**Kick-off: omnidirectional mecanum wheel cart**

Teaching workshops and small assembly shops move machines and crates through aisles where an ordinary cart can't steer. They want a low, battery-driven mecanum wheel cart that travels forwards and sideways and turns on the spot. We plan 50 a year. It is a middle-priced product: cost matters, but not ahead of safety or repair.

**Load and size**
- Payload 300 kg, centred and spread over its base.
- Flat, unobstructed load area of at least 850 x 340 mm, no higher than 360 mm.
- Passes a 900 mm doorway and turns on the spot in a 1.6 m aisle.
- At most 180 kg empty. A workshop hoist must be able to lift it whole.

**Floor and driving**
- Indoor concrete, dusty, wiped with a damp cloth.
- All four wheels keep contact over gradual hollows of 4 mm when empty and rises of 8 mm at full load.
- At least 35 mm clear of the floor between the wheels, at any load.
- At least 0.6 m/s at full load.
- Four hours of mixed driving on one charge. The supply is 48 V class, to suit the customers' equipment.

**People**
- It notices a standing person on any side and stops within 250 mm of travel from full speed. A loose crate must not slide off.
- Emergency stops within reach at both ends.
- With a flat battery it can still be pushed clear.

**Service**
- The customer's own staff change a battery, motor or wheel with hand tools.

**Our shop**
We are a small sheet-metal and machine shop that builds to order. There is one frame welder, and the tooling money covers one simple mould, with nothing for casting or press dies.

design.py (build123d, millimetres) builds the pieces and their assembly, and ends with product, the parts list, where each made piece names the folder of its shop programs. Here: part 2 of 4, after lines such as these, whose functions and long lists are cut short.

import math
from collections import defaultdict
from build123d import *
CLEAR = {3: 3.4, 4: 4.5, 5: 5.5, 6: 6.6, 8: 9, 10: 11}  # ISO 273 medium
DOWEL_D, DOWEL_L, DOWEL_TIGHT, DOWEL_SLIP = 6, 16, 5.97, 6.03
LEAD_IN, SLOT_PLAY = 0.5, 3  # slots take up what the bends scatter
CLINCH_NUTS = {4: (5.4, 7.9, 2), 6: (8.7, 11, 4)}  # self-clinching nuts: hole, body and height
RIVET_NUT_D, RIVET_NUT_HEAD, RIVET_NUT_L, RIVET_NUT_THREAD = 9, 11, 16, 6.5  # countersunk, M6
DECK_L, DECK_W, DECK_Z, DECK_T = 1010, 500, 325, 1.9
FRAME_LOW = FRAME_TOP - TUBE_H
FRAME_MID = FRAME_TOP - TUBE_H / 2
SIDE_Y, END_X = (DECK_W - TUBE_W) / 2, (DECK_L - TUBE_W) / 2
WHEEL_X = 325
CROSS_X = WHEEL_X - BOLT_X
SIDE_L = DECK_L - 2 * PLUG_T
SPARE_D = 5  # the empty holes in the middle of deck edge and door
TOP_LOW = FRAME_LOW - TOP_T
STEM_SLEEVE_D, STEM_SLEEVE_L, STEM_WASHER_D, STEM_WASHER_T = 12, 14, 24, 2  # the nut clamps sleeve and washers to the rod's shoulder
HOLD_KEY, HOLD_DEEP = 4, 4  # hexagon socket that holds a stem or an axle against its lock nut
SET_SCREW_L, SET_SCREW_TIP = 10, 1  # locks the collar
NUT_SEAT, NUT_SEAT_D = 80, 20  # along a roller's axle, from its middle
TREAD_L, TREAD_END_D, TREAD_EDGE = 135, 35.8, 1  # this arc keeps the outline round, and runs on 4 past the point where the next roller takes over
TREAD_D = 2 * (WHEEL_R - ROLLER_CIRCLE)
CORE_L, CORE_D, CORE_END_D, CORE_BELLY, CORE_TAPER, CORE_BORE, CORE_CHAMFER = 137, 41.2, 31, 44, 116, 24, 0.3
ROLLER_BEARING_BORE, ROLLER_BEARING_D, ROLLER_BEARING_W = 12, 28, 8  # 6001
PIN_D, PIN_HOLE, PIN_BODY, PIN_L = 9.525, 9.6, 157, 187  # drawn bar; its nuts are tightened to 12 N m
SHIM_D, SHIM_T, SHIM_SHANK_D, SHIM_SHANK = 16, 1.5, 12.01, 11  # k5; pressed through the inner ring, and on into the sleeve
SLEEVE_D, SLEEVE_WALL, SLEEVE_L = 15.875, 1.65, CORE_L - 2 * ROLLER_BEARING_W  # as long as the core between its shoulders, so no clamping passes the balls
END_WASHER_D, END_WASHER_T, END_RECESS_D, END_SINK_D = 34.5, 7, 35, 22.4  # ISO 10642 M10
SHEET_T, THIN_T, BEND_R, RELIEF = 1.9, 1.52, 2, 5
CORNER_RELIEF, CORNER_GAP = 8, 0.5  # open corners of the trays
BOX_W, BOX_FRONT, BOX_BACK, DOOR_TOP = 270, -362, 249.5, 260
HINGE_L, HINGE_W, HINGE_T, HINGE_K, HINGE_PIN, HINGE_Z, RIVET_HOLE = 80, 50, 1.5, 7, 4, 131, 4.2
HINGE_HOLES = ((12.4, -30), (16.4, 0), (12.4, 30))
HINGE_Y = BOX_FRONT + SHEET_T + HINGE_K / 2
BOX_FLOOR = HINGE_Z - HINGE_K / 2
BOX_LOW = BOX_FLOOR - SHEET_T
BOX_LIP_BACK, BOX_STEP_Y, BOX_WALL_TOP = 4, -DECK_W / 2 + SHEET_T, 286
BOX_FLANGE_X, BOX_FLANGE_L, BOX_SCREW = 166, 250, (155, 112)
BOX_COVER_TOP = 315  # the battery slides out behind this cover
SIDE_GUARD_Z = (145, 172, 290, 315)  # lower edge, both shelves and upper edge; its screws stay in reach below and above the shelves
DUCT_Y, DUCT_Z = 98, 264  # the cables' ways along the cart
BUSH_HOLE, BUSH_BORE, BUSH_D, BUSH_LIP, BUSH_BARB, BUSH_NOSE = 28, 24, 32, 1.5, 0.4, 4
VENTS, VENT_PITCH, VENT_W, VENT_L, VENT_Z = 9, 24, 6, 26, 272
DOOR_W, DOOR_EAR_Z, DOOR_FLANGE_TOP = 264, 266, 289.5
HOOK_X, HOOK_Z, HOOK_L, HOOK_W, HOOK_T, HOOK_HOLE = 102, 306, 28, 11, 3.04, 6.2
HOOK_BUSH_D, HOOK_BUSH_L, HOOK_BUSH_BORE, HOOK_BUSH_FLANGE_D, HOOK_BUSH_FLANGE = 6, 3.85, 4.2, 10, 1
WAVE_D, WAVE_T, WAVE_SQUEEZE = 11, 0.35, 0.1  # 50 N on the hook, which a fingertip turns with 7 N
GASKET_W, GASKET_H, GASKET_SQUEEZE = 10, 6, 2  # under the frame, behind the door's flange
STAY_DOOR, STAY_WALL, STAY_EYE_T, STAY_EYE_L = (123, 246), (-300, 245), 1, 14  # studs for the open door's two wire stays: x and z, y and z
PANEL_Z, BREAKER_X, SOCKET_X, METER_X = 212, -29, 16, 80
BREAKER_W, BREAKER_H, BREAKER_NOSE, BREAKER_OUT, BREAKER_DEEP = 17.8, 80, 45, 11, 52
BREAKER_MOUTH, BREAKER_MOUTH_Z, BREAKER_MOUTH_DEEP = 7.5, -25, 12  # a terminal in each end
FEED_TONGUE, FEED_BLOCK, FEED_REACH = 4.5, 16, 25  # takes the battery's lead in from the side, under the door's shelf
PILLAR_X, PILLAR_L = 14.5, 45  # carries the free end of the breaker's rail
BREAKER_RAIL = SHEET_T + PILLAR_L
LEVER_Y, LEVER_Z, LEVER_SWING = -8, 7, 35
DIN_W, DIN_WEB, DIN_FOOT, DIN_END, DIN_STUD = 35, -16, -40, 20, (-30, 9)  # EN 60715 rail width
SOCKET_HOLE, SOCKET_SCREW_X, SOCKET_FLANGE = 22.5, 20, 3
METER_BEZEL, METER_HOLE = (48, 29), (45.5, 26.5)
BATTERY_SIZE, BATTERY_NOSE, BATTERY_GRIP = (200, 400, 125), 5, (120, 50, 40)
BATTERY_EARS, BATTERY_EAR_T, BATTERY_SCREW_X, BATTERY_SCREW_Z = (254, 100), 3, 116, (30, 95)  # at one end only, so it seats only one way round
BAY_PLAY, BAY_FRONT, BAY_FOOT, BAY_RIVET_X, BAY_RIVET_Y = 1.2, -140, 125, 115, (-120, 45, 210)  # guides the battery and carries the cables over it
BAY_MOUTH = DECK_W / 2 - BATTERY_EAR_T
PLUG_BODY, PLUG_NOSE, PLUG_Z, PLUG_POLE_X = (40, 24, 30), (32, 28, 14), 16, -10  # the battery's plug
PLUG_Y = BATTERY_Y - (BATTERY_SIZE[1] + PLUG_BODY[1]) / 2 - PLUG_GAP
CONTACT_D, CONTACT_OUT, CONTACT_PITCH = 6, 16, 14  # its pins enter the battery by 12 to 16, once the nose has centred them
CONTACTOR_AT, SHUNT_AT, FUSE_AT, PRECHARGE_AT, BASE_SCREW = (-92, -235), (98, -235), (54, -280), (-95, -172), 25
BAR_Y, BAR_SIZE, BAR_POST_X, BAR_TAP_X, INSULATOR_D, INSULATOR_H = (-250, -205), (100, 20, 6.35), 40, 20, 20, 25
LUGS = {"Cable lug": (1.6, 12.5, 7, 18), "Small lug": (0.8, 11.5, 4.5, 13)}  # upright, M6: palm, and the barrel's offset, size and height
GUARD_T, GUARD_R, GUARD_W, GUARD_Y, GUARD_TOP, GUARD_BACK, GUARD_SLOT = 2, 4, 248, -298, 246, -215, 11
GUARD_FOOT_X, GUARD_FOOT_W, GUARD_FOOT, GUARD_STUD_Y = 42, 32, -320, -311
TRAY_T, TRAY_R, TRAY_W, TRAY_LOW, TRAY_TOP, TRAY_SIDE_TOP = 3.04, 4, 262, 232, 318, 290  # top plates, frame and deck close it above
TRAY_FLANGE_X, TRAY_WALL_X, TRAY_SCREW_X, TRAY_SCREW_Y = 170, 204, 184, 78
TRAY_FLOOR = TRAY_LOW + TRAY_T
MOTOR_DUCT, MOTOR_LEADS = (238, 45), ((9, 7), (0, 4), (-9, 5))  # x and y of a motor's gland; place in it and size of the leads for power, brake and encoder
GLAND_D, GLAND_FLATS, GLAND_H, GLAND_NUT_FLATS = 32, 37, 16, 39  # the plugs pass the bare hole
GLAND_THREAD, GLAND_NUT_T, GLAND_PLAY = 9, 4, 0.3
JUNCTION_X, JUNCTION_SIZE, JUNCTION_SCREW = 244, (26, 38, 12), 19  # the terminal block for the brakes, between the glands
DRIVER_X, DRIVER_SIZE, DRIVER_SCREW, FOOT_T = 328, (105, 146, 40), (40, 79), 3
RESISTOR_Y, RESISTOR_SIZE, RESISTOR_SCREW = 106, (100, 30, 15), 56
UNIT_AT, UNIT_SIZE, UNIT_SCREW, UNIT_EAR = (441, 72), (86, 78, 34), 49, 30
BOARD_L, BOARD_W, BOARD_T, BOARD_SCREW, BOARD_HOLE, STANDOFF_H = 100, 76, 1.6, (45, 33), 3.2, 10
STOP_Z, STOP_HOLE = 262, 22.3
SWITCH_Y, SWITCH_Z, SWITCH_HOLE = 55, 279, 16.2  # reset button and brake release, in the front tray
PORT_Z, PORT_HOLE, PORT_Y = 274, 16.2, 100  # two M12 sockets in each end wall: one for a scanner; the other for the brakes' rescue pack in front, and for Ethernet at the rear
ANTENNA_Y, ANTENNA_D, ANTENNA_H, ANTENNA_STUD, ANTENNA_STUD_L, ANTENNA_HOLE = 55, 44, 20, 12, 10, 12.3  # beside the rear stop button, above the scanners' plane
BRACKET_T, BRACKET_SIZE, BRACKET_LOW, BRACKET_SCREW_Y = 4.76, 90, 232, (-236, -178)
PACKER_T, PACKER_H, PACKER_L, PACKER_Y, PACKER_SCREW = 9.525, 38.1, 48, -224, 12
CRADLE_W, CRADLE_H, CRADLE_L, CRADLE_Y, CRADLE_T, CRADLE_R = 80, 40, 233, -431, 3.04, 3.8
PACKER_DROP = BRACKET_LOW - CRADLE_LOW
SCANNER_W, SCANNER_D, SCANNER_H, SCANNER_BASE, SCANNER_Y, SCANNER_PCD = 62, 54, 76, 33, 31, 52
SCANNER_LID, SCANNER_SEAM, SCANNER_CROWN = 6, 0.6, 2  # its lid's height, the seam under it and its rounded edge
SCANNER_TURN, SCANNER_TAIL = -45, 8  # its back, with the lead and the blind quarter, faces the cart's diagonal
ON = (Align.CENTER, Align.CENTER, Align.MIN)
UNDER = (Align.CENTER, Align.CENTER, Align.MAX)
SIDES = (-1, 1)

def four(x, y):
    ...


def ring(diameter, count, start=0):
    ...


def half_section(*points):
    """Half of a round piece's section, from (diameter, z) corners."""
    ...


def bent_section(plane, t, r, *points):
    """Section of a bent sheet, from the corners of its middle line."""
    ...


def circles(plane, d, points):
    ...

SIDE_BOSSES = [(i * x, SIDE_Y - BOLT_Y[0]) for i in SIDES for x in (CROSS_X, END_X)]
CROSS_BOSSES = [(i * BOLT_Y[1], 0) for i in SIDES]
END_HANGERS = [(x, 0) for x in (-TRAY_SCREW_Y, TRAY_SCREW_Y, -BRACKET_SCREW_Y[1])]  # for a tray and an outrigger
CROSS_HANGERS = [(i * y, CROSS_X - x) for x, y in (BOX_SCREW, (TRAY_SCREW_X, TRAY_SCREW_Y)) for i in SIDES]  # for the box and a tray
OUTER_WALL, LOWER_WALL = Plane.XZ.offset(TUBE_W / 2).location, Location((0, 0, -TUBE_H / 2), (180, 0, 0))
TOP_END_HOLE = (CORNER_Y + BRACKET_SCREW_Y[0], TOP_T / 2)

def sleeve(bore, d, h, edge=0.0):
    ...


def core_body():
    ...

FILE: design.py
def make_roller_tread():  # thermoplastic polyurethane, 90 Shore A, moulded onto the grooved and primed core while steel plugs fill its seats and bore
    end, tip, core = TREAD_L / 2, TREAD_END_D / 2, core_body()
    with BuildPart() as tread:
        with BuildSketch(Plane.XZ) as section:
            with BuildLine():
                Polyline((tip, -end), (0, -end), (0, end), (tip, end))
                ThreePointArc((tip, end), (TREAD_D / 2, 0), (tip, -end))
            make_face()
            fillet(section.vertices().group_by(Axis.X)[-1], TREAD_EDGE)
        revolve(axis=Axis.Z)
        add(core, mode=Mode.SUBTRACT)
    return tread.part


def make_roller_axle():  # M8 at both ends
    half = [(8 - 1.6, PIN_L / 2), (8, PIN_L / 2 - 0.8), (8, PIN_BODY / 2), (PIN_D, (PIN_BODY - PIN_D + 8) / 2)]
    with BuildPart() as axle:
        revolve(half_section((0, PIN_L / 2), *half, *[(d, -z) for d, z in half[::-1]], (0, -PIN_L / 2)), Axis.Z)
        for side in SIDES:
            end = Plane.XY.offset(side * PIN_L / 2)
            extrude(circles(end, HOLD_KEY, [(0, 0)]), amount=-side * (HOLD_DEEP + 2), mode=Mode.SUBTRACT)  # room for the broach's chips
            extrude(hexagon(end, HOLD_KEY), amount=-side * HOLD_DEEP, mode=Mode.SUBTRACT)
    return axle.part


def make_roller_spacer():  # its flange bears on the inner ring at z = 0
    c, tip = LEAD_IN, -SHIM_SHANK
    with BuildPart() as spacer:
        revolve(half_section((PIN_HOLE, tip), (SHIM_SHANK_D - 2 * c, tip), (SHIM_SHANK_D, tip + 4 * c), (SHIM_SHANK_D, 0), (SHIM_D, 0), (SHIM_D, SHIM_T - c), (SHIM_D - 2 * c, SHIM_T),
                             (PIN_HOLE, SHIM_T)), Axis.Z)
    return spacer.part


def make_roller_sleeve():  # keeps the inner rings apart against the nuts
    return sleeve(SLEEVE_D - 2 * SLEEVE_WALL, SLEEVE_D, SLEEVE_L)


def make_roller_bearing_inner():
    return sleeve(ROLLER_BEARING_BORE, 17.1, ROLLER_BEARING_W)


def make_roller_bearing_outer():  # with its balls and seals
    return sleeve(17.7, ROLLER_BEARING_D, ROLLER_BEARING_W, 0.3)


# ======================================================================== battery box
# The box is drawn over the middle of the floor, with its underside at z = 0.
BATTERY_SCREWS = [(i * BATTERY_SCREW_X, z) for i in SIDES for z in BATTERY_SCREW_Z]
BAY_RIVETS = [(i * BAY_RIVET_X, y) for i in SIDES for y in BAY_RIVET_Y]
CONTACTS = [(i * CONTACT_PITCH / 2, PLUG_Z) for i in SIDES]
GUARD_STUDS = [(i * GUARD_FOOT_X, GUARD_STUD_Y) for i in SIDES]
UNIT_BASES = [(x, y + j * BASE_SCREW) for x, y in (CONTACTOR_AT, SHUNT_AT) for j in SIDES] + [(x + i * BASE_SCREW, y) for x, y in (FUSE_AT, PRECHARGE_AT, (0, PLUG_Y)) for i in SIDES]
INSULATORS = [(i * BAR_POST_X, y) for y in BAR_Y for i in SIDES]
FLOOR_RIVETS = [(x, HINGE_Y + reach) for reach, x in HINGE_HOLES]
DOOR_RIVETS = [(x, reach) for reach, x in HINGE_HOLES]
DUCTS = [k * DUCT_Y for k in (-1, 0, 1)]
BREAKER_STUDS = [(DIN_STUD[0], j * DIN_STUD[1]) for j in SIDES]
DOOR_STUDS = [(BREAKER_X + x, PANEL_Z + z) for x, z in (*BREAKER_STUDS, (PILLAR_X, 0))] + [(i * STAY_DOOR[0], STAY_DOOR[1]) for i in SIDES]
BREAKER_HOLE = (BREAKER_W + 0.6, BREAKER_NOSE + 0.6)


def slots(plane, d, points, turn=90):
    """Clearance slots, along the plane's y unless they are turned."""
    with BuildSketch(plane) as holes:
        with Locations(*points):
            SlotCenterToCenter(SLOT_PLAY, d, rotation=turn)
    return holes.sketch


def make_battery_box():
    t, m = SHEET_T, SHEET_T / 2
    wall, top, wall_top = BOX_W / 2 - m, FRAME_LOW - BOX_LOW, BOX_WALL_TOP - BOX_LOW
    with BuildPart() as box:
        extrude(bent_section(Plane.XZ.offset(-BOX_BACK), t, BEND_R, (-BOX_FLANGE_X, top - m), (-wall, top - m), (-wall, m), (wall, m), (wall, top - m), (BOX_FLANGE_X, top - m)), amount=BOX_BACK - BOX_FRONT)
        with BuildSketch(Plane.YZ):  # the walls' outline
            Polygon((HINGE_Y + BOX_LIP_BACK, 0), (BOX_BACK, 0), (BOX_BACK, wall_top), (BOX_FLANGE_L / 2, wall_top), (BOX_FLANGE_L / 2, top),
                    (-BOX_FLANGE_L / 2, top), (-BOX_FLANGE_L / 2, wall_top), (BOX_STEP_Y, wall_top), (BOX_STEP_Y, DOOR_TOP - BOX_LOW), (BOX_FRONT, DOOR_TOP - BOX_LOW),
                    (BOX_FRONT, RELIEF), (HINGE_Y + BOX_LIP_BACK, RELIEF), align=None)
        extrude(amount=BOX_FLANGE_X, both=True, mode=Mode.INTERSECT)
        with Locations((0, HINGE_Y, 0)):
            Box(HINGE_L, BOX_LIP_BACK, t, align=(Align.CENTER, Align.MIN, Align.MIN))  # the open door meets this lip as its stays go taut
        extrude(circles(Plane.XY, CLEAR[6], INSULATORS), amount=t, mode=Mode.SUBTRACT)
        extrude(circles(Plane.XY, CLEAR[4], UNIT_BASES), amount=t, mode=Mode.SUBTRACT)
        extrude(circles(Plane.XY, RIVET_HOLE, FLOOR_RIVETS + BAY_RIVETS), amount=t, mode=Mode.SUBTRACT)
        extrude(circles(Plane.XY, 4, GUARD_STUDS), amount=t, mode=Mode.SUBTRACT)  # flush studs
        extrude(slots(Plane.XY.offset(top), CLEAR[6], four(*BOX_SCREW)), amount=-t, mode=Mode.SUBTRACT)
        extrude(circles(Plane.YZ, BUSH_HOLE, [(y, DUCT_Z - BOX_LOW) for y in DUCTS]), amount=BOX_W / 2, both=True, mode=Mode.SUBTRACT)
        extrude(circles(Plane.YZ, 4, [(STAY_WALL[0], STAY_WALL[1] - BOX_LOW)]), amount=BOX_W / 2, both=True, mode=Mode.SUBTRACT)  # flush studs
    return box.part


def make_box_cover():
    """Drawn lying flat, with y up from the box's underside."""
    with BuildPart() as cover:
        with BuildSketch():
            RectangleRounded(BOX_W, BOX_COVER_TOP - BOX_LOW, RELIEF, align=(Align.CENTER, Align.MIN))
            with Locations((0, VENT_Z - BOX_LOW)):
                with GridLocations(VENT_PITCH, 0, VENTS, 1):
                    SlotOverall(VENT_L, VENT_W, rotation=90, mode=Mode.SUBTRACT)
        extrude(amount=SHEET_T)
        extrude(slots(Plane.XY, CLEAR[6], [(x, z + SHEET_T) for x, z in BATTERY_SCREWS], 0), amount=SHEET_T, mode=Mode.SUBTRACT)
        extrude(slots(Plane.XY, CLEAR[4], [(i * HOOK_X, HOOK_Z - BOX_LOW) for i in SIDES]), amount=SHEET_T, mode=Mode.SUBTRACT)
    return cover.part


def make_side_guard():
    """Drawn like the cover that it lies on. It keeps legs where the scanners see them, and its open ends let the vents breathe."""
    t, m = SHEET_T, SHEET_T / 2
    low, floor, roof, high = (z - BOX_LOW for z in SIDE_GUARD_Z)
    face = -BOX_FRONT - DECK_W / 2 - t - m  # as far out as the battery box on the other side
    with BuildPart() as guard:
        extrude(bent_section(Plane.YZ, t, BEND_R, (low, m), (floor, m), (floor, face), (roof, face), (roof, m), (high, m)), amount=BOX_W / 2, both=True)
        extrude(slots(Plane.XY, CLEAR[6], [(x, z + SHEET_T) for x, z in BATTERY_SCREWS[::2]], 0), amount=t, mode=Mode.SUBTRACT)
        extrude(slots(Plane.XY, CLEAR[4], [(i * HOOK_X, HOOK_Z - BOX_LOW) for i in SIDES]), amount=t, mode=Mode.SUBTRACT)
    return guard.part


def make_battery_bay():
    """Stands on z = 0. The bends at its mouth lead the battery in, and the flanges there stop it."""
    t, m, (w, _, h), (ears, ears_h) = THIN_T, THIN_T / 2, BATTERY_SIZE, BATTERY_EARS
    wall, roof, end = w / 2 + BAY_PLAY + m, h + BAY_PLAY + m, BAY_MOUTH - CORNER_RELIEF
    with BuildPart() as bay:
        extrude(bent_section(Plane.XZ.offset(-end), t, BEND_R, (-BAY_FOOT, m), (-wall, m), (-wall, roof), (wall, roof), (wall, m), (BAY_FOOT, m)), amount=end - BAY_FRONT)
        for i in SIDES:
            extrude(bent_section(Plane.XY.offset(h / 2), t, BEND_R, (i * wall, end), (i * wall, BAY_MOUTH - m), (i * ears / 2, BAY_MOUTH - m)), amount=ears_h / 2, both=True)
        extrude(circles(Plane.XY, RIVET_HOLE, BAY_RIVETS), amount=t, mode=Mode.SUBTRACT)
        extrude(circles(Plane.XZ.offset(-BAY_MOUTH), CLINCH_NUTS[6][0], BATTERY_SCREWS), amount=t, mode=Mode.SUBTRACT)
    return bay.part


def make_terminal_guard():
    """Stands on z = 0, between the door and all bare copper."""
    t, m = GUARD_T, GUARD_T / 2
    roof, feet = GUARD_TOP - BOX_FLOOR - m, [(i * GUARD_FOOT_X, 0) for i in SIDES]
    with BuildPart() as guard:
        extrude(bent_section(Plane.YZ, t, GUARD_R, (GUARD_FOOT, m), (GUARD_Y, m), (GUARD_Y, roof), (GUARD_BACK, roof)), amount=GUARD_W / 2, both=True)
        with BuildSketch(Plane.XZ):
            Rectangle(GUARD_W, 2 * GUARD_SLOT)
            with Locations(*feet):
                Rectangle(GUARD_FOOT_W, 2 * GUARD_SLOT, mode=Mode.SUBTRACT)
        extrude(amount=-GUARD_FOOT, mode=Mode.SUBTRACT)
        extrude(slots(Plane.XY, CLEAR[4], GUARD_STUDS, 0), amount=t, mode=Mode.SUBTRACT)
    return guard.part


def make_door_gasket():  # as the shut door squeezes it
    with BuildPart() as gasket:
        Box(DOOR_W, GASKET_W - GASKET_SQUEEZE, GASKET_H, align=(Align.CENTER, Align.MIN, Align.MAX))
    return gasket.part


def make_door():
    """Drawn from the middle of the hinge's pin."""
    t, m = SHEET_T, SHEET_T / 2
    front, top, back, high = BOX_FRONT - HINGE_Y, DOOR_TOP - HINGE_Z, -DECK_W / 2 - HINGE_Y, DOOR_FLANGE_TOP - HINGE_Z
    panel = PANEL_Z - HINGE_Z
    with BuildPart() as door:
        extrude(bent_section(Plane.YZ, t, BEND_R, (front + m, 0), (front + m, top - m), (back + m, top - m), (back + m, high)), amount=DOOR_W / 2, both=True)
        with Locations((0, back, high)):
            Box(BOX_W, t, DOOR_FLANGE_TOP - DOOR_EAR_Z, align=(Align.CENTER, Align.MIN, Align.MAX))  # its ears shut on the box's walls
        with BuildSketch(Plane.XZ):
            with Locations((BREAKER_X, panel)):
                Rectangle(*BREAKER_HOLE)
            with Locations(*[(x, z - HINGE_Z) for x, z in DOOR_STUDS]):
                Circle(4 / 2)  # flush studs
            with Locations((SOCKET_X, panel)):
                Circle(SOCKET_HOLE / 2)
                with GridLocations(2 * SOCKET_SCREW_X, 0, 2, 1):
                    Circle(CLEAR[3] / 2)
            with Locations((METER_X, panel)):
                Rectangle(*METER_HOLE)
            with Locations(*DOOR_RIVETS):
                Circle(RIVET_HOLE / 2)
        extrude(amount=-front, mode=Mode.SUBTRACT)
        with BuildSketch(Plane.XZ.offset(-back)):
            with Locations((0, HOOK_Z - HOOK_L - HINGE_Z)):
                Circle(SPARE_D / 2)
                with GridLocations(2 * HOOK_X, 0, 2, 1):
                    SlotCenterToCenter(SLOT_PLAY, CLEAR[4], rotation=90)  # each catch is set to its hook
        extrude(amount=-t, mode=Mode.SUBTRACT)
    return door.part


def make_door_hook():
    with BuildPart() as hook:
        with BuildSketch():
            SlotCenterPoint((0, -HOOK_L / 2), (0, 0), HOOK_W)
            Circle(HOOK_HOLE / 2, mode=Mode.SUBTRACT)
            SlotArc(CenterArc((0, 0), HOOK_L, -90, 20, mode=Mode.PRIVATE), HOOK_HOLE, mode=Mode.SUBTRACT)  # its mouth
        extrude(amount=HOOK_T)
    return hook.part


def make_hook_bush():  # a hook turns on one and catches on another; the screws clamp the bushes
    top = HOOK_BUSH_L + HOOK_BUSH_FLANGE
    with BuildPart() as bush:
        revolve(half_section((HOOK_BUSH_BORE, 0), (HOOK_BUSH_D, 0), (HOOK_BUSH_D, HOOK_BUSH_L), (HOOK_BUSH_FLANGE_D, HOOK_BUSH_L), (HOOK_BUSH_FLANGE_D, top), (HOOK_BUSH_BORE, top)), Axis.Z)
    return bush.part


def make_stay_eye():
    with BuildPart() as eye:
        with BuildSketch():
            Circle(4)
            Rectangle(STAY_EYE_L, 3, align=(Align.MIN, Align.CENTER))
            Circle(4.3 / 2, mode=Mode.SUBTRACT)
        extrude(amount=STAY_EYE_T)
        with Locations((STAY_EYE_L, 0, 2)):
            Cylinder(2, 8, rotation=(0, 90, 0), align=UNDER)  # crimped on the wire
    return eye.part


def hinge_leaf(side, knuckles):
    pitch, width = HINGE_L / 5, HINGE_W / 2 - HINGE_K / 2 - 0.2
    with BuildPart() as leaf:
        with Locations((side * (HINGE_W - width) / 2, 0, 0)):
            Box(width, HINGE_L, HINGE_T, align=ON)
        for k in knuckles:
            y, wide = (k - 2) * pitch, pitch - 0.15 * (0 < k < 4)
            with Locations((side * (HINGE_K / 4 + 0.1), y, 0)):
                Box(HINGE_K / 2 + 0.2, wide, HINGE_T, align=ON)
            with Locations((0, y, HINGE_K / 2)):
                Cylinder(HINGE_K / 2, wide, rotation=(90, 0, 0))
        with Locations(*[(side * x, y, 0) for x, y in HINGE_HOLES]):
            Hole(RIVET_HOLE / 2)
    return leaf.part


def make_hinge_fixed_leaf():
    with BuildPart() as leaf:
        add(hinge_leaf(-1, (0, 2, 4)))
        with Locations((0, 0, HINGE_K / 2)):
            Cylinder(HINGE_PIN / 2, HINGE_L, rotation=(90, 0, 0))
    return leaf.part


def make_hinge_moving_leaf():
    with BuildPart() as leaf:
        add(hinge_leaf(1, (1, 3)))
        with Locations((0, 0, HINGE_K / 2)):
            Cylinder(HINGE_PIN / 2 + 0.03, HINGE_L, rotation=(90, 0, 0), mode=Mode.SUBTRACT)
    return leaf.part


# What sits in the door is drawn from the door's outer face, with z outward and y up.
def make_breaker_bracket():  # its free flange is the breaker's 35 mm rail
    foot, rail = -SHEET_T - THIN_T / 2, -BREAKER_RAIL - THIN_T / 2
    with BuildPart() as bracket:
        extrude(bent_section(Plane.XZ, THIN_T, BEND_R, (DIN_FOOT, foot), (DIN_WEB, foot), (DIN_WEB, rail), (DIN_END, rail)), amount=DIN_W / 2, both=True)
        extrude(circles(Plane.XY, CLEAR[4], [*BREAKER_STUDS, (PILLAR_X, 0)]), amount=-BREAKER_DEEP, mode=Mode.SUBTRACT)
    return bracket.part


def lever_section(play, *angles):
    with BuildSketch(Plane.YZ) as section:
        with Locations((LEVER_Y, LEVER_Z)):
            Circle(5 + play)
            for angle in angles:
                Rectangle(14, 5, rotation=90 + angle, align=(Align.MIN, Align.CENTER))
    return section.sketch


def make_breaker():
    with BuildPart() as breaker:
        with Locations((0, 0, -SHEET_T)):
            Box(BREAKER_W, BREAKER_H, BREAKER_DEEP - SHEET_T, align=UNDER)
            Box(BREAKER_W, BREAKER_NOSE, BREAKER_OUT + SHEET_T, align=ON)
        chamfer(breaker.edges().group_by(Axis.Z)[-1], 0.6)
        with Locations((0, 0, -BREAKER_RAIL)):
            Box(BREAKER_W, DIN_W + 0.1, THIN_T + 0.05, align=UNDER, mode=Mode.SUBTRACT)
            Box(BREAKER_W, DIN_W - 2, BREAKER_DEEP, align=UNDER, mode=Mode.SUBTRACT)  # between its claws
        extrude(lever_section(0.1, -LEVER_SWING, 0, LEVER_SWING), amount=5.6, both=True, mode=Mode.SUBTRACT)
        with Locations(*[(0, j * (BREAKER_H / 2 - 9), -SHEET_T) for j in SIDES]):
            Hole(3.5, 4)  # terminal screws
        with Locations(*[(0, j * BREAKER_H / 2, BREAKER_MOUTH_Z) for j in SIDES]):
            Box(BREAKER_MOUTH, 2 * BREAKER_MOUTH_DEEP, BREAKER_MOUTH, mode=Mode.SUBTRACT)
    return breaker.part


def make_feed_terminal():
    """Its pin points to -y from the breaker's top."""
    with BuildPart() as terminal:
        with BuildSketch():
            with Locations((-FEED_REACH, FEED_TONGUE)):
                Rectangle(FEED_REACH + BREAKER_MOUTH, FEED_TONGUE, align=(Align.MIN, Align.MAX))
                Rectangle(FEED_BLOCK - 1, FEED_BLOCK + FEED_TONGUE, align=(Align.MIN, Align.MAX))
        extrude(amount=FEED_BLOCK / 2, both=True)
        Box(BREAKER_MOUTH, BREAKER_MOUTH_DEEP - 1, BREAKER_MOUTH, align=(Align.CENTER, Align.MAX, Align.CENTER))
    return terminal.part


def make_breaker_lever():
    with BuildPart() as lever:
        extrude(lever_section(0, LEVER_SWING), amount=5.5, both=True)
    return lever.part


def make_charging_socket():
    with BuildPart() as socket:
        with BuildSketch():
            SlotOverall(2 * SOCKET_SCREW_X + 10, 12)
            Ellipse(SOCKET_SCREW_X + 2, 15)
            with GridLocations(2 * SOCKET_SCREW_X, 0, 2, 1):
                Circle(CLEAR[3] / 2, mode=Mode.SUBTRACT)
        extrude(amount=SOCKET_FLANGE)
        with BuildSketch():  # sprung lid, with its thumb tab
            RectangleRounded(31, 26, 6)
            with Locations((0, -13)):
                Circle(3)
        extrude(amount=9)
        with Locations((0, 13, 5)):
            Cylinder(3.5, 26, rotation=(0, 90, 0))
        Cylinder(SOCKET_HOLE / 2 - 0.25, 26, align=UNDER)
    return socket.part


def make_meter():
    w, h = METER_HOLE[0] - 0.2, METER_HOLE[1] - 0.2
    with BuildPart() as meter:
        Box(*METER_BEZEL, 2.5, align=ON)
        chamfer(meter.edges().group_by(Axis.Z)[-1], 0.6)
        with Locations((0, 0, 2.5)):
            Box(METER_BEZEL[0] - 7, METER_BEZEL[1] - 7, 0.6, align=UNDER, mode=Mode.SUBTRACT)  # window
        Box(w, h, 20, align=UNDER)
        with BuildSketch(Plane.XZ):  # catches
            Polygon((-w / 2, -8), (w / 2, -8), (w / 2 + 0.6, -SHEET_T), (-w / 2 - 0.6, -SHEET_T), align=None)
        extrude(amount=4, both=True)
        with Locations(*[(i * (w / 2 - 2.2), 0, -20) for i in SIDES]):
            Box(2, h, 19, align=ON, mode=Mode.SUBTRACT)  # they spring into these slots
    return meter.part


# What stands on the box's floor is drawn from its underside
def make_battery():
    (w, length, h), (ears, ears_h), (nose_w, nose_l, nose_h) = BATTERY_SIZE, BATTERY_EARS, PLUG_NOSE
    grip_w, grip_h, grip_deep = BATTERY_GRIP
    with BuildPart() as battery:
        Box(w, length, h, align=ON)
        chamfer(battery.faces().sort_by(Axis.Y)[0].edges(), BATTERY_NOSE)
        with Locations((0, length / 2, h / 2)):
            Box(ears, BATTERY_EAR_T, ears_h, align=(Align.CENTER, Align.MAX, Align.CENTER))
            Box(grip_w, 2 * grip_deep, grip_h, mode=Mode.SUBTRACT)
            Box(grip_w, 12, 16, align=(Align.CENTER, Align.MAX, Align.CENTER))  # handle
        with Locations((0, -length / 2, PLUG_Z)):
            Box(nose_w + 1, 2 * nose_l, nose_h + 1, mode=Mode.SUBTRACT)  # finger-safe socket
        extrude(circles(Plane.XZ.offset(length / 2), CONTACT_D, CONTACTS), amount=-nose_l - CONTACT_OUT - 1, mode=Mode.SUBTRACT)
        extrude(slots(Plane.XZ.offset(-length / 2), CLEAR[6], BATTERY_SCREWS, 0), amount=BATTERY_EAR_T, mode=Mode.SUBTRACT)
    return battery.part


def floor_unit_base(width, height):
    with BuildPart() as base:
        with BuildSketch():
            RectangleRounded(width, 2 * BASE_SCREW + 14, 4)
        extrude(amount=height)
        extrude(circles(Plane.XY, 4, [(0, j * BASE_SCREW) for j in SIDES]), amount=7, mode=Mode.SUBTRACT)
    return base.part


CONTACTOR_STUDS, SHUNT_STUDS, STUD_L = (13, 56), (22, 22), 11  # half their pitch, and the height of their seats
FUSE_H, PRECHARGE_H, SENSE_PLUG = 26, 30, (17, 10)


def make_battery_plug():
    """Its nose points to +x."""
    (w, length, h), (nose_w, nose_l, nose_h) = PLUG_BODY, PLUG_NOSE
    with BuildPart() as plug:
        add(floor_unit_base(length, 9))
        Box(length, w, h, align=ON)
        with Locations((length / 2, 0, PLUG_Z)):
            Box(nose_l, nose_w, nose_h, align=(Align.MIN, Align.CENTER, Align.CENTER))
        chamfer(plug.faces().sort_by(Axis.X)[-1].edges(), 3)
        extrude(circles(Plane.YZ.offset(length / 2), CONTACT_D, CONTACTS), amount=nose_l, mode=Mode.SUBTRACT)
    return plug.part


def make_plug_contact():
    with BuildPart() as contact:
        Cylinder(CONTACT_D / 2, PLUG_NOSE[1] + CONTACT_OUT, align=ON)
        chamfer(contact.edges().sort_by(Axis.Z)[-1], 1)
    return contact.part


def make_contactor():
    pitch, seat = CONTACTOR_STUDS
    with BuildPart() as contactor:
        add(floor_unit_base(22, 9))
        with Locations((0, 0, 8)):
            Cylinder(23, seat - 8, align=ON)
        extrude(circles(Plane.XY.offset(seat), 6, [(0, j * pitch) for j in SIDES]), amount=STUD_L)
        with Locations((0, 0, seat)):
            Box(36, 3, 14, align=ON)  # barrier between the poles
    return contactor.part


def make_shunt():
    pitch, seat = SHUNT_STUDS
    with BuildPart() as shunt:
        add(floor_unit_base(26, 10))
        with Locations(*[(0, j * pitch, 10) for j in SIDES]):
            Box(18, 16, seat - 10, align=ON)
            Cylinder(6 / 2, seat - 10 + STUD_L, align=ON)
        with Locations((0, 0, 17)):
            Box(16, 2 * pitch, 1.5)
        with Locations((SENSE_PLUG[0], 0, 0)):
            Box(8, 2 * SENSE_PLUG[1], 14, align=ON)  # plugs for the meter and its supply
    return shunt.part


def make_fuse_holder():
    with BuildPart() as holder:
        add(floor_unit_base(20, 12))
        with Locations((0, 0, 12)):
            Box(18, 56, FUSE_H - 12, align=ON)
    return holder.part


def make_precharge_unit():
    with BuildPart() as module:
        add(floor_unit_base(30, 9))
        with Locations((0, 0, 9)):
            Box(30, 56, PRECHARGE_H - 9, align=ON)
    return module.part


def make_insulator():
    with BuildPart() as insulator:
        with BuildSketch():
            RegularPolygon(INSULATOR_D / 2, 6)
        extrude(amount=INSULATOR_H)
        with Locations((0, 0, 0), (0, 0, INSULATOR_H - 11)):
            Cylinder(6 / 2, 11, align=ON, mode=Mode.SUBTRACT)
    return insulator.part


def make_bus_bar():
    with BuildPart() as bar:
        with BuildSketch():
            RectangleRounded(*BAR_SIZE[:2], BEND_R)
            with GridLocations(2 * BAR_POST_X, 0, 2, 1):
                Circle(CLEAR[6] / 2, mode=Mode.SUBTRACT)
            with GridLocations(BAR_TAP_X, 0, 3, 1):
                Circle(6 / 2, mode=Mode.SUBTRACT)  # M6
        extrude(amount=BAR_SIZE[2])
    return bar.part


def make_lug(piece):
    t, offset, d, h = LUGS[piece]
    with BuildPart() as lug:
        with BuildSketch():
            Circle(6)
            Rectangle(offset, d - 1, align=(Align.MIN, Align.CENTER))
            Circle(6.4 / 2, mode=Mode.SUBTRACT)
        extrude(amount=t)
        with Locations((offset, 0, 0)):
            Cylinder(d / 2, h, align=ON)  # crimped on the lead
    return lug.part


def snap_bushing(grip):
    """Its flange lies on z = 0, and four barbed fingers catch behind the sheet."""
    body, tip = BUSH_HOLE - 0.1, -grip - BUSH_NOSE
    with BuildPart() as bushing:
        revolve(half_section((BUSH_BORE, tip), (BUSH_BORE, BUSH_LIP / 2), (BUSH_BORE + BUSH_LIP, BUSH_LIP), (BUSH_D - 1, BUSH_LIP), (BUSH_D, 0), (body, 0), (body, -grip),
                             (BUSH_HOLE + 2 * BUSH_BARB, -grip), (BUSH_HOLE - 1, tip)), Axis.Z)
        with PolarLocations(0, 2, angular_range=180):
            Box(BUSH_D, 1.5, -tip, align=UNDER, mode=Mode.SUBTRACT)
    return bushing.part


def make_box_bushing():
    return snap_bushing(2)


def make_tray_bushing():
    return snap_bushing(3.1)


def make_gland():  # both halves and the slit seal as one
    d, flats, h = GLAND_D, GLAND_FLATS, GLAND_H
    with BuildPart() as gland:
        revolve(half_section((0, -GLAND_THREAD), (d, -GLAND_THREAD), (d, 0), (flats - 1, 0), (flats - 1, h - 2), (flats - 5, h), (0, h)), Axis.Z)
        extrude(hexagon(Plane.XY, flats), amount=h / 2)
        for x, cable in MOTOR_LEADS:
            with Locations((x, 0)):
                Hole((cable + 0.5) / 2)
    return gland.part


def make_panel_nut(d, flats, height):
    with BuildPart() as nut:
        extrude(hexagon(Plane.XY, flats), amount=height)
        Hole(d / 2)
    return nut.part


# ======================================================================== driver trays
DRIVER_SCREWS = [(DRIVER_X + x, y) for x, y in four(*DRIVER_SCREW)]
RESISTOR_SCREWS = [(DRIVER_X + i * RESISTOR_SCREW, RESISTOR_Y) for i in SIDES]
JUNCTION_SCREWS = [(JUNCTION_X + i * JUNCTION_SCREW, 0) for i in SIDES]
MOTOR_GLANDS = [(MOTOR_DUCT[0], j * MOTOR_DUCT[1]) for j in SIDES]
BOARD_SCREWS = [(UNIT_AT[0] + x, y - UNIT_AT[1]) for x, y in four(*BOARD_SCREW)]


def unit_screws(side):
    return [(UNIT_AT[0] + i * UNIT_SCREW, side * UNIT_AT[1]) for i in SIDES]

def driver_tray(clinched, clear_m3, fittings):
    t, m, c = TRAY_T, TRAY_T / 2, CORNER_RELIEF
    hang, end, side, high = FRAME_LOW - TRAY_LOW, DECK_L / 2, TRAY_W / 2 - m, TRAY_SIDE_TOP - TRAY_LOW
    middle, length = (TRAY_WALL_X + end + t) / 2, end + t - TRAY_WALL_X
    with BuildPart() as tray:
        extrude(bent_section(Plane.XZ, t, TRAY_R, (TRAY_FLANGE_X, hang - m), (TRAY_WALL_X + m, hang - m), (TRAY_WALL_X + m, m), (end + m, m), (end + m, TRAY_TOP - TRAY_LOW)), amount=TRAY_W / 2, both=True)
        fillet(tray.edges().filter_by(Axis.X).group_by(Axis.Z)[-1], RELIEF)
        with Locations(*[(middle, j * TRAY_W / 2, 0) for j in SIDES]):
            Box(length, 2 * c, c, align=ON, mode=Mode.SUBTRACT)
        extrude(bent_section(Plane.YZ.offset(middle), t, TRAY_R, (-side, high), (-side, m), (side, m), (side, high)), amount=length / 2 - c, both=True)
        with Locations(*[(middle, j * side, c) for j in SIDES]):
            Box(length - 2 * (t + CORNER_GAP), t, high - c, align=ON)
        extrude(circles(Plane.XY, CLINCH_NUTS[4][0], clinched), amount=t, mode=Mode.SUBTRACT)
        if clear_m3:
            extrude(circles(Plane.XY, CLEAR[3], clear_m3), amount=t, mode=Mode.SUBTRACT)
        for d, y, z in ((STOP_HOLE, 0, STOP_Z), *[(PORT_HOLE, j * PORT_Y, PORT_Z) for j in SIDES], *fittings):
            extrude(circles(Plane.YZ.offset(end), d, [(y, z - TRAY_LOW)]), amount=t, mode=Mode.SUBTRACT)
        extrude(circles(Plane.XY, GLAND_D + GLAND_PLAY, MOTOR_GLANDS), amount=t, mode=Mode.SUBTRACT)
        extrude(slots(Plane.XY.offset(hang), CLEAR[6], [(TRAY_SCREW_X, j * TRAY_SCREW_Y) for j in SIDES], 0), amount=-t, mode=Mode.SUBTRACT)
        extrude(circles(Plane.YZ.offset(TRAY_WALL_X), BUSH_HOLE, [(y, DUCT_Z - TRAY_LOW) for y in DUCTS]), amount=t, mode=Mode.SUBTRACT)
        extrude(slots(Plane.YZ.offset(end), CLEAR[6], [(j * TRAY_SCREW_Y, FRAME_MID - TRAY_LOW) for j in SIDES]), amount=t, mode=Mode.SUBTRACT)
    return tray.part


TRAY_NUTS = DRIVER_SCREWS + RESISTOR_SCREWS + JUNCTION_SCREWS + unit_screws(1)
FRONT_TRAY_HOLES = (TRAY_NUTS, BOARD_SCREWS, [(SWITCH_HOLE, j * SWITCH_Y, SWITCH_Z) for j in SIDES])
REAR_TRAY_HOLES = (TRAY_NUTS + unit_screws(-1), [], [(ANTENNA_HOLE, ANTENNA_Y, STOP_Z)])


def make_front_tray():
    return driver_tray(*FRONT_TRAY_HOLES)


def make_rear_tray():
    return driver_tray(*REAR_TRAY_HOLES)


DRIVER_PLUG_Z, PLUG_OUT, BUS_PLUG_Y, CHOPPER_PLUG_Y, TORQUE_OFF_X, LOGIC_PLUG_Y = DUCT_Z - TRAY_FLOOR, 8, 14, 67, 44, -45


def make_servo_driver():
    w, length, h = DRIVER_SIZE
    with BuildPart() as driver:
        Box(w, 2 * DRIVER_SCREW[1] + 12, FOOT_T, align=ON)
        Box(w, length, h, align=ON)
        with Locations((0, 0, h)):
            with GridLocations(10, 0, 9, 1):
                Box(6, length, 5, align=UNDER, mode=Mode.SUBTRACT)  # fins
        with Locations(*[(-w / 2, k * MOTOR_DUCT[1], DRIVER_PLUG_Z) for k in (-1, 0, 1)]):
            Box(2 * PLUG_OUT, 30, 14)  # plugs: motor, supply, motor
        with Locations(*[(w / 2, j * BUS_PLUG_Y, DRIVER_PLUG_Z) for j in SIDES]):
            Box(2 * PLUG_OUT, 20, 10)  # plugs: CAN bus, in and out
        with Locations((-w / 2, CHOPPER_PLUG_Y, DRIVER_PLUG_Z)):
            Box(2 * PLUG_OUT, 10, 10)  # plug: brake resistor
        with Locations((TORQUE_OFF_X, 0, h), (TORQUE_OFF_X, LOGIC_PLUG_Y, h)):
            Box(12, 16, 2 * PLUG_OUT)  # plugs: quick stop with safe torque off, and 24 V for the logic
        with Locations(*four(*DRIVER_SCREW)):
            Hole(CLEAR[4] / 2)
    return driver.part


def make_brake_resistor():
    length, w, h = RESISTOR_SIZE
    with BuildPart() as resistor:
        Box(length, w, h, align=ON)
        chamfer(resistor.edges().filter_by(Axis.X).group_by(Axis.Z)[-1], 2)
        Box(2 * RESISTOR_SCREW + 10, w - 16, FOOT_T, align=ON)
        with GridLocations(2 * RESISTOR_SCREW, 0, 2, 1):
            Hole(CLEAR[4] / 2)
    return resistor.part


def make_brake_terminals():
    """The leads are plugged in from above."""
    length, w, h = JUNCTION_SIZE
    with BuildPart() as block:
        Box(length, w, h, align=ON)
        chamfer(block.edges().group_by(Axis.Z)[-1], 1)
        Box(2 * JUNCTION_SCREW + 10, w - 24, FOOT_T, align=ON)
        with GridLocations(2 * JUNCTION_SCREW, 0, 2, 1):
            Hole(CLEAR[4] / 2)
    return block.part


def tray_unit(fins):
    """A boxed unit on two ears, with its plugs on top at the inner end."""
    length, w, h = UNIT_SIZE
    with BuildPart() as unit:
        Box(2 * UNIT_SCREW + 10, UNIT_EAR, FOOT_T, align=ON)
        Box(length, w, h, align=ON)
        with Locations((-length / 2 + 10, 0, h)):
            Box(14, w - 10, PLUG_OUT, align=ON)
        if fins:
            with Locations((12, 0, h)):
                with GridLocations(0, w / (fins + 1), 1, fins):
                    Box(length - 24, 4, 6, align=UNDER, mode=Mode.SUBTRACT)
        with GridLocations(2 * UNIT_SCREW, 0, 2, 1):
            Hole(CLEAR[4] / 2)
    return unit.part


def make_computer():
    return tray_unit(9)


def make_converter():
    return tray_unit(6)


def make_safety_relay():
    return tray_unit(0)


def make_control_board():
    with BuildPart() as board:
        with BuildSketch():
            RectangleRounded(BOARD_L, BOARD_W, BEND_R)
            with Locations(*four(*BOARD_SCREW)):
                Circle(BOARD_HOLE / 2, mode=Mode.SUBTRACT)
        extrude(amount=BOARD_T)
    return board.part


# The stop button is drawn from the panel's front.
STOP_D, STOP_COLLAR_D, STOP_COLLAR_H, STOP_HEAD_D, STOP_HEAD_H, STOP_RISE, STOP_TRAVEL, STOP_BARREL, STOP_DEEP, STOP_PANEL = 22, 29.5, 11, 40, 19, 39, 5, 13, 47, 2


def make_stop_button_body():
    with BuildPart() as body:
        Cylinder(STOP_COLLAR_D / 2, STOP_COLLAR_H, align=ON)
        fillet(body.edges().group_by(Axis.Z)[-1], 1.2)
        Cylinder(STOP_D / 2, STOP_BARREL, align=UNDER)
        with Locations((0, 0, STOP_COLLAR_H)):
            Cylinder(0.41 * STOP_D + 0.15, STOP_TRAVEL + 0.8, align=UNDER, mode=Mode.SUBTRACT)
    return body.part


def make_stop_button_head():
    with BuildPart() as head:
        with Locations((0, 0, STOP_RISE)):
            Cylinder(STOP_HEAD_D / 2, STOP_HEAD_H, align=UNDER)
            fillet(head.edges().group_by(Axis.Z)[-1], STOP_HEAD_H / 2)
            Cylinder(0.41 * STOP_D, STOP_RISE - STOP_COLLAR_H + 0.8, align=UNDER)
    return head.part


def make_stop_button_nut():
    with BuildPart() as nut:
        with Locations((0, 0, -STOP_PANEL)):
            Cylinder(29 / 2, 6, align=UNDER)
            with PolarLocations(29 / 2, 12):
                Hole(1.5)
            Hole(STOP_D / 2)
    return nut.part


def make_stop_button_contacts():
    with BuildPart() as contacts:
        with Locations((0, 0, -STOP_BARREL)):
            Box(STOP_COLLAR_D, STOP_COLLAR_D, 6, align=UNDER)
            with GridLocations(10, 0, 2, 1):
                Box(9.7, 38, STOP_DEEP - STOP_BARREL, align=UNDER)
    return contacts.part


# Reset button and key switch are drawn from the panel's front.
SWITCH_D, SWITCH_HEAD_D, SWITCH_HEAD_H, SWITCH_THREAD, SWITCH_DEEP, SWITCH_CORE_D, SWITCH_CORE_H, SWITCH_NUT_T, RESET_TRAVEL = 16, 18, 2, 15, 33, 12, 2.8, 3, 2.5


def make_switch_body(travel):
    with BuildPart() as body:
        revolve(half_section((0, -SWITCH_DEEP), (SWITCH_D - 2, -SWITCH_DEEP), (SWITCH_D - 2, -SWITCH_THREAD), (SWITCH_D, -SWITCH_THREAD), (SWITCH_D, 0), (SWITCH_HEAD_D, 0),
                             (SWITCH_HEAD_D, SWITCH_HEAD_H / 2), (SWITCH_D, SWITCH_HEAD_H), (0, SWITCH_HEAD_H)), Axis.Z)
        with Locations((0, 0, SWITCH_HEAD_H)):
            Hole(SWITCH_CORE_D / 2 + 0.1, SWITCH_CORE_H + travel + 0.1)
    return body.part


def make_switch_core(keyhole):
    with BuildPart() as core:
        with Locations((0, 0, SWITCH_HEAD_H)):
            Cylinder(SWITCH_CORE_D / 2, SWITCH_CORE_H, align=UNDER)
            fillet(core.edges().sort_by(Axis.Z)[-1], 0.3)
            if keyhole:
                Box(1.6, 7, 2, align=UNDER, mode=Mode.SUBTRACT)
    return core.part


# M12 connectors (IEC 61076-2-101) and the antenna are drawn from the panel's front; pins and coding are left off
PORT_D, PORT_FLANGE_D, PORT_FACE, PORT_TAIL, PORT_MATE, PORT_DEEP, PORT_NUT_FLATS, PORT_NUT_T = 16, 20, 4, 15, 12, 9, 19, 3
PORT_REACH, PORT_RING, PORT_CAP_D = 8.5, 5.5, 16
ELBOW_D, ELBOW_OUT, ELBOW_ARM, ANTENNA_NUT_FLATS = 19, 21.5, 29, 17


def make_port():
    with BuildPart() as port:
        Cylinder(PORT_FLANGE_D / 2, PORT_FACE, align=ON)
        chamfer(port.edges().sort_by(Axis.Z)[-1], 0.4)
        Cylinder(PORT_D / 2, PORT_TAIL, align=UNDER)
        with Locations((0, 0, PORT_FACE)):
            Hole(PORT_MATE / 2, PORT_DEEP)
    return port.part


def make_port_cap():
    with BuildPart() as cap:
        with Locations((0, 0, PORT_FACE)):
            Cylinder(PORT_CAP_D / 2, PORT_RING, align=ON)
            chamfer(cap.edges().sort_by(Axis.Z)[-1], 1)
            Cylinder(PORT_MATE / 2, PORT_REACH, align=UNDER)
    return cap.part


def make_scanner_plug():
    """Its lead leaves along -y."""
    with BuildPart() as plug:
        with Locations((0, 0, PORT_FACE)):
            Cylinder(ELBOW_D / 2, ELBOW_OUT + ELBOW_D / 2 - PORT_FACE, align=ON)
            chamfer(plug.edges().sort_by(Axis.Z)[-1], 1)
            Cylinder(PORT_FLANGE_D / 2, PORT_RING, align=ON)  # coupling ring
            Cylinder(PORT_MATE / 2, PORT_REACH, align=UNDER)
        extrude(circles(Plane.XZ, ELBOW_D - 4, [(0, ELBOW_OUT)]), amount=ELBOW_ARM)
    return plug.part


def make_antenna():
    with BuildPart() as antenna:
        Cylinder(ANTENNA_D / 2, ANTENNA_H, align=ON)
        fillet(antenna.edges().sort_by(Axis.Z)[-1], ANTENNA_H / 2)
        Cylinder(ANTENNA_STUD / 2, ANTENNA_STUD_L, align=UNDER)
    return antenna.part


# ======================================================================== scanner outrigger
PACKER_Z = BRACKET_LOW + CRADLE_H / 2
PACKER_SCREWS = [PACKER_Y + j * PACKER_SCREW for j in SIDES]
SCANNER_FEET, CRADLE_HOLES = ring(SCANNER_PCD, 4), ring(SCANNER_PCD, 4, SCANNER_TURN)
BRACKET_FRAME_HOLES = [(y + DECK_W / 2, FRAME_MID - BRACKET_LOW) for y in BRACKET_SCREW_Y]
BRACKET_STEADY = (BRACKET_FRAME_HOLES[0][0], TOP_LOW + TOP_END_HOLE[1] - BRACKET_LOW)  # into the top plate
BRACKET_TRAY_HOLES = [(y + DECK_W / 2, PACKER_Z - BRACKET_LOW) for y in PACKER_SCREWS]


def make_scanner_bracket():
    with BuildPart() as bracket:
        with BuildSketch():
            RectangleRounded(BRACKET_SIZE, BRACKET_SIZE, BEND_R, align=(Align.MIN, Align.MIN))
            with Locations(*BRACKET_FRAME_HOLES, BRACKET_STEADY):
                Circle(CLEAR[6] / 2, mode=Mode.SUBTRACT)
            with Locations(*BRACKET_TRAY_HOLES):
                Circle(CLEAR[5] / 2, mode=Mode.SUBTRACT)
        extrude(amount=BRACKET_T)
    return bracket.part


def make_scanner_spacer():
    with BuildPart() as spacer:
        with Locations((0, -PACKER_DROP / 2, 0)):
            Box(PACKER_L, PACKER_H + PACKER_DROP, PACKER_T, align=ON)
        with GridLocations(2 * PACKER_SCREW, 0, 2, 1):
            Hole(CLEAR[5] / 2)
        with Locations(*[(i * PACKER_SCREW, -PACKER_DROP, 0) for i in SIDES]):
            Hole(5 / 2)  # M5, for the tray
    return spacer.part


def make_scanner_tray():
    """Drawn from the foot of its outer end, with which the scanner lies flush."""
    t, m = CRADLE_T, CRADLE_T / 2
    wall = CRADLE_W / 2 - m
    with BuildPart() as tray:
        extrude(bent_section(Plane.XZ, t, CRADLE_R, (-wall, CRADLE_H), (-wall, m), (wall, m), (wall, CRADLE_H)), amount=-CRADLE_L)
        fillet(tray.edges().filter_by(Axis.X).group_by(Axis.Z)[-1], RELIEF)
        extrude(circles(Plane.XY, CLEAR[4], [(x, SCANNER_Y + y) for x, y in CRADLE_HOLES]), amount=t, mode=Mode.SUBTRACT)
        extrude(circles(Plane.YZ, CLEAR[5], [(y - CRADLE_Y, CRADLE_H / 2) for y in PACKER_SCREWS]), amount=CRADLE_W, mode=Mode.SUBTRACT)
    return tray.part


def make_scanner():
    d, window, lid, seam = SCANNER_D, SCANNER_BASE + 6, SCANNER_H - SCANNER_LID, SCANNER_SEAM
    with BuildPart() as scanner:
        revolve(half_section((0, 0), (SCANNER_W, 0), (SCANNER_W, window - 1), (SCANNER_W - 2, window), (d - 2 * seam, window), (d - 2 * seam, window + seam), (d, window + seam),
                             (d - 1, lid - seam), (d - 1 - 2 * seam, lid - seam), (d - 1 - 2 * seam, lid), (d, lid), (d, SCANNER_H), (0, SCANNER_H)), Axis.Z)
        fillet(scanner.edges().sort_by(Axis.Z)[-1], SCANNER_CROWN)
        extrude(circles(Plane.XZ, 12, [(0, SCANNER_BASE / 2)]), amount=-SCANNER_W / 2 - SCANNER_TAIL)  # its lead's gland
        extrude(circles(Plane.XY, 4, SCANNER_FEET), amount=8, mode=Mode.SUBTRACT)
    return scanner.part


# ======================================================================== standard parts
CAP_HEAD = {4: (7, 3), 5: (8.5, 4), 6: (10, 5), 8: (13, 6), 10: (16, 8)}  # ISO 4762: head and key
BUTTON_HEAD = {3: (5.7, 1.65, 2), 4: (7.6, 2.2, 2.5), 5: (9.5, 2.75, 3), 6: (10.5, 3.3, 4), 8: (14, 4.4, 5)}  # ISO 7380: head, height and key
LOCK_NUT = {4: (7, 3.2, 5), 5: (8, 4.7, 6.2), 8: (13, 6.8, 9.2)}  # ISO 10511: flats, hexagon's height and height
PLAIN_NUT = {3: (5.5, 2.4), 6: (10, 5.2)}  # ISO 4032: flats and height
WASHER_T, SMALL_WASHER_T, ROLLER_WASHER_T, HANDLE_WASHER_T = 1.6, 0.8, 3, 2


def hexagon(plane, flats):
    with BuildSketch(plane) as outline:
        RegularPolygon(flats / 2, 6, major_radius=False)
    return outline.sketch


def screw(d, length, head, key, depth):
    with BuildPart() as part:
        revolve(half_section((0, -length), (0.8 * d, -length), (d, 0.1 * d - length), *head, (0, head[-1][1])), Axis.Z)
        extrude(hexagon(Plane.XY.offset(head[-1][1]), key), amount=-depth, mode=Mode.SUBTRACT)
    return part.part


def make_cap_screw(d, length):
    head, key = CAP_HEAD[d]
    return screw(d, length, [(d, 0), (head, 0), (head, 0.9 * d), (head - 0.2 * d, d)], key, 0.55 * d)


def make_button_screw(d, length):
    head, h, key = BUTTON_HEAD[d]
    return screw(d, length, [(d, 0), (head, 0), (head, 0.15 * h), (0.8 * head, 0.6 * h), (0.48 * head, h)], key, 0.6 * h)


def make_end_screw():
    return screw(10, 25, [(10, (10 - END_SINK_D) / 2), (END_SINK_D, 0)], 6, 4.4)


def make_lock_nut(d):
    flats, h, top = LOCK_NUT[d]
    with BuildPart() as nut:
        extrude(hexagon(Plane.XY, flats), amount=h)
        with Locations((0, 0, h)):
            Cone(0.47 * flats, 0.4 * flats, top - h, align=ON)
        Hole(d / 2)
    return nut.part


def make_plain_nut(d):
    flats, h = PLAIN_NUT[d]
    with BuildPart() as nut:
        extrude(hexagon(Plane.XY, flats), amount=h)
        Hole(d / 2)
    return nut.part


def make_standoff(d, flats, length):
    with BuildPart() as standoff:
        Cylinder(0.59 * flats, length, align=ON)
        chamfer(standoff.edges().filter_by(GeomType.CIRCLE), 0.08 * flats)
        extrude(hexagon(Plane.XY.rotated((0, 0, 30)), flats), amount=length, mode=Mode.INTERSECT)
        Hole(d / 2)
    return standoff.part


def make_clinch_nut(d):
    hole, body, h = CLINCH_NUTS[d]
    with BuildPart() as nut:
        revolve(half_section((d, -0.9), (hole, -0.9), (hole, 0), (body, 0), (body, h), (d, h)), Axis.Z)
    return nut.part


def make_rivet_nut():
    """Its head lies flush with z = 0."""
    neck, end, start = 7.2, -RIVET_NUT_L, RIVET_NUT_THREAD - RIVET_NUT_L
    with BuildPart() as nut:
        revolve(half_section((neck, 0), (RIVET_NUT_HEAD, 0), (RIVET_NUT_D, (RIVET_NUT_D - RIVET_NUT_HEAD) / 2), (RIVET_NUT_D, end + LEAD_IN), (RIVET_NUT_D - 2 * LEAD_IN, end),
                             (6, end), (6, start), (neck, start)), Axis.Z)
    return nut.part


def make_set_screw():
    """Its nylon tip ends on z = 0."""
    with BuildPart() as part:
        revolve(half_section((0, 0), (2, 0), (2, SET_SCREW_TIP), (4, SET_SCREW_TIP), (4, SET_SCREW_L), (0, SET_SCREW_L)), Axis.Z)
        extrude(hexagon(Plane.XY.offset(SET_SCREW_L), 2), amount=-2.5, mode=Mode.SUBTRACT)
    return part.part


def make_stem_washer():
    return sleeve(8.4, STEM_WASHER_D, STEM_WASHER_T)


def make_small_washer():
    return sleeve(4.3, 9, SMALL_WASHER_T)


def make_large_washer():
    return sleeve(6.4, 18, WASHER_T)


def make_handle_washer():
    return sleeve(10.5, 20, HANDLE_WASHER_T)


def make_roller_washer():
    return sleeve(8.4, 16, ROLLER_WASHER_T)


def make_wave_washer():
    """One bow; its edges lie on z = 0."""
    rise = HOOK_BUSH_L - HOOK_T + WAVE_SQUEEZE - WAVE_T
    with BuildPart() as washer:
        with BuildSketch(Plane.XZ):
            with BuildLine():
                for z in (0, WAVE_T):
                    ThreePointArc((-WAVE_D / 2, z), (0, z + rise), (WAVE_D / 2, z))
                for i in SIDES:
                    Line((i * WAVE_D / 2, 0), (i * WAVE_D / 2, WAVE_T))
            make_face()
        extrude(amount=WAVE_D, both=True)
        Cylinder(WAVE_D / 2 - 0.05, WAVE_D, mode=Mode.INTERSECT)
        Hole(6.4 / 2)
    return washer.part


def make_dowel():
    with BuildPart() as dowel:
        Cylinder(DOWEL_D / 2, DOWEL_L, align=ON)
        chamfer(dowel.edges().filter_by(GeomType.CIRCLE), 0.6)
    return dowel.part


def make_stud():
    with BuildPart() as stud:
        Cylinder(4 / 2, 10, align=ON)
    return stud.part


def make_rivet():
    grip = SHEET_T + HINGE_T
    with BuildPart() as rivet:
        revolve(half_section((0, 2.4), (4.4, 1.7), (7, 0), (4, 0), (4, -grip), (7, -grip), (4.4, -grip - 1.7), (0, -grip - 2.4)), Axis.Z)
    return rivet.part


# ======================================================================== where each copy goes, and in what order
places, bodies = defaultdict(list), defaultdict(list, frame=[])
joins, joints, stops, couples, springs, drives, tyres = [], [], [], [], [], [], []
HOME = Location()
UP, DOWN, ALONG, ACROSS = (0, 0, 1), (0, 0, -1), (1, 0, 0), (0, 1, 0)
FLIP, OUTWARD = Rot(180, 0, 0), Rot(90, 0, 0)
ENDS = {"front": Rot(0, 0, 180), "rear": HOME}  # the rear end's pieces, turned, are the front end's


def put(piece, at, body="frame"):
    places[piece].append(at)
    bodies[body].append(name := f"{piece}-{len(places[piece])}")
    return name


def last(piece, count):
    return [f"{piece}-{k + 1}" for k in range(len(places[piece]))][-count:]


def point(at, x=0, y=0, z=0):
    return [round(v, 3) for v in (at * Pos(x, y, z)).position]


def way(at, direction=UP):
    return [round(v, 6) for v in (at * Pos(*direction)).position - at.position]


def step(copies, at, direction, travel):
    return {"put": [copies] if isinstance(copies, str) else copies, "from": way(at, direction), "travel": travel}


def group(name, steps, at, direction, travel):
    return [{"group": name, "steps": steps}, step("@" + name, at, direction, travel)]


def fasten(piece, face, points, body="frame", travel=45):
    """Copies that come onto a face along its z."""
    return step([put(piece, face * Pos(*p), body) for p in points], face, UP, travel)


def under(points):
    """Points as they lie on a face that looks down."""
    return [(x, -y) for x, y in points]


def join(copy, others, kind):
    joins.extend([copy, other, kind] for other in others)


def build_frame():
    mid = Pos(0, 0, FRAME_MID)
    sides = [mid * Rot(0, 0, turn) * Pos(0, -SIDE_Y, 0) for turn in (0, 180)]
    across = {piece: [mid * end * Pos(x, 0, 0) * Rot(0, 0, 90) for end in ENDS.values()] for piece, x in (("End tube", END_X), ("Cross tube", CROSS_X))}
    rails = [put("Side tube", at) for at in sides]
    members = {put(piece, at): at for piece in across for at in across[piece]}
    ribs = [put("Deck rib", mid * Pos(x, 0, 0) * Rot(0, 0, 90)) for x in (-WHEEL_X, 0, WHEEL_X)]
    steps = [{"put": rails[:1]}, step([*members, *ribs], HOME, ACROSS, 30), step(rails[1], HOME, ACROSS, 30)]
    bosses = []
    for tube, at in zip(rails, sides):  # TIG welds, dressed flush
        join(tube, [*members, *ribs], "weld")
        for end in SIDES:
            face = at * Plane((end * SIDE_L / 2, 0, 0), x_dir=ACROSS, z_dir=(end, 0, 0)).location
            join(tube, [plug := put("Tube plug", face)], "weld")
            steps.append(step(plug, face, UP, 20))
    for tube, at, spots in [(t, at, SIDE_BOSSES) for t, at in zip(rails, sides)] + [(t, at, CROSS_BOSSES) for t, at in members.items()]:
        join(tube, fitted := [put("Frame boss", at * Pos(*p)) for p in spots], "weld")
        bosses += fitted
    for tube, at in zip(members, across["End tube"]):
        join(tube, fitted := [put("Deck boss", at)], "weld")
        bosses += fitted
    steps.append(step(bosses, HOME, UP, 40))
    for tube, at in zip(last("End tube", 2), across["End tube"]):  # set once the frame is welded and passivated
        steps.append(nuts := fasten("Rivet nut", at * OUTER_WALL, END_HANGERS, travel=20))
        join(tube, nuts["put"], "crimp")
    for tube, at in zip(last("Cross tube", 2), across["Cross tube"]):
        steps.append(nuts := fasten("Rivet nut", at * LOWER_WALL, under(CROSS_HANGERS), travel=20))
        join(tube, nuts["put"], "crimp")
    return steps


def build_roller(name, wheel, at):
    core, tread = put("Roller core", at, name), put("Roller tread", at, name)
    join(tread, [core], "overmould")
    steps, after = [{"put": [core]}, {"put": [tread], "in_place": "poured"}], []
    for end in (at, at * FLIP):
        seat = end * Pos(0, 0, SLEEVE_L / 2)
        rings = [put("Roller bearing outer ring", seat, name), put("Roller bearing inner ring", seat, wheel)]
        steps += [step(rings, end, UP, 12), spacer := fasten("Roller spacer", end, [(0, 0, CORE_L / 2)], wheel, 15)]
        join(rings[0], [core], "press")
        join(rings[1], spacer["put"], "press")
        after += [fasten("Roller washer", end, [(0, 0, NUT_SEAT)], wheel, 30), fasten("Lock nut M8", end, [(0, 0, NUT_SEAT + ROLLER_WASHER_T)], wheel, 30)]
    steps.insert(4, step(put("Roller sleeve", at * Pos(0, 0, -SLEEVE_L / 2), wheel), at, DOWN, CORE_L))
    joints.append({"name": name, "type": "hinge", "on": wheel, "moves": name, "at": point(at), "axis": way(at)})
    return tread, group(name, steps, at, ALONG, 70) + [fasten("Roller axle", at, [(0, 0, 0)], wheel, PIN_L + 20)] + after
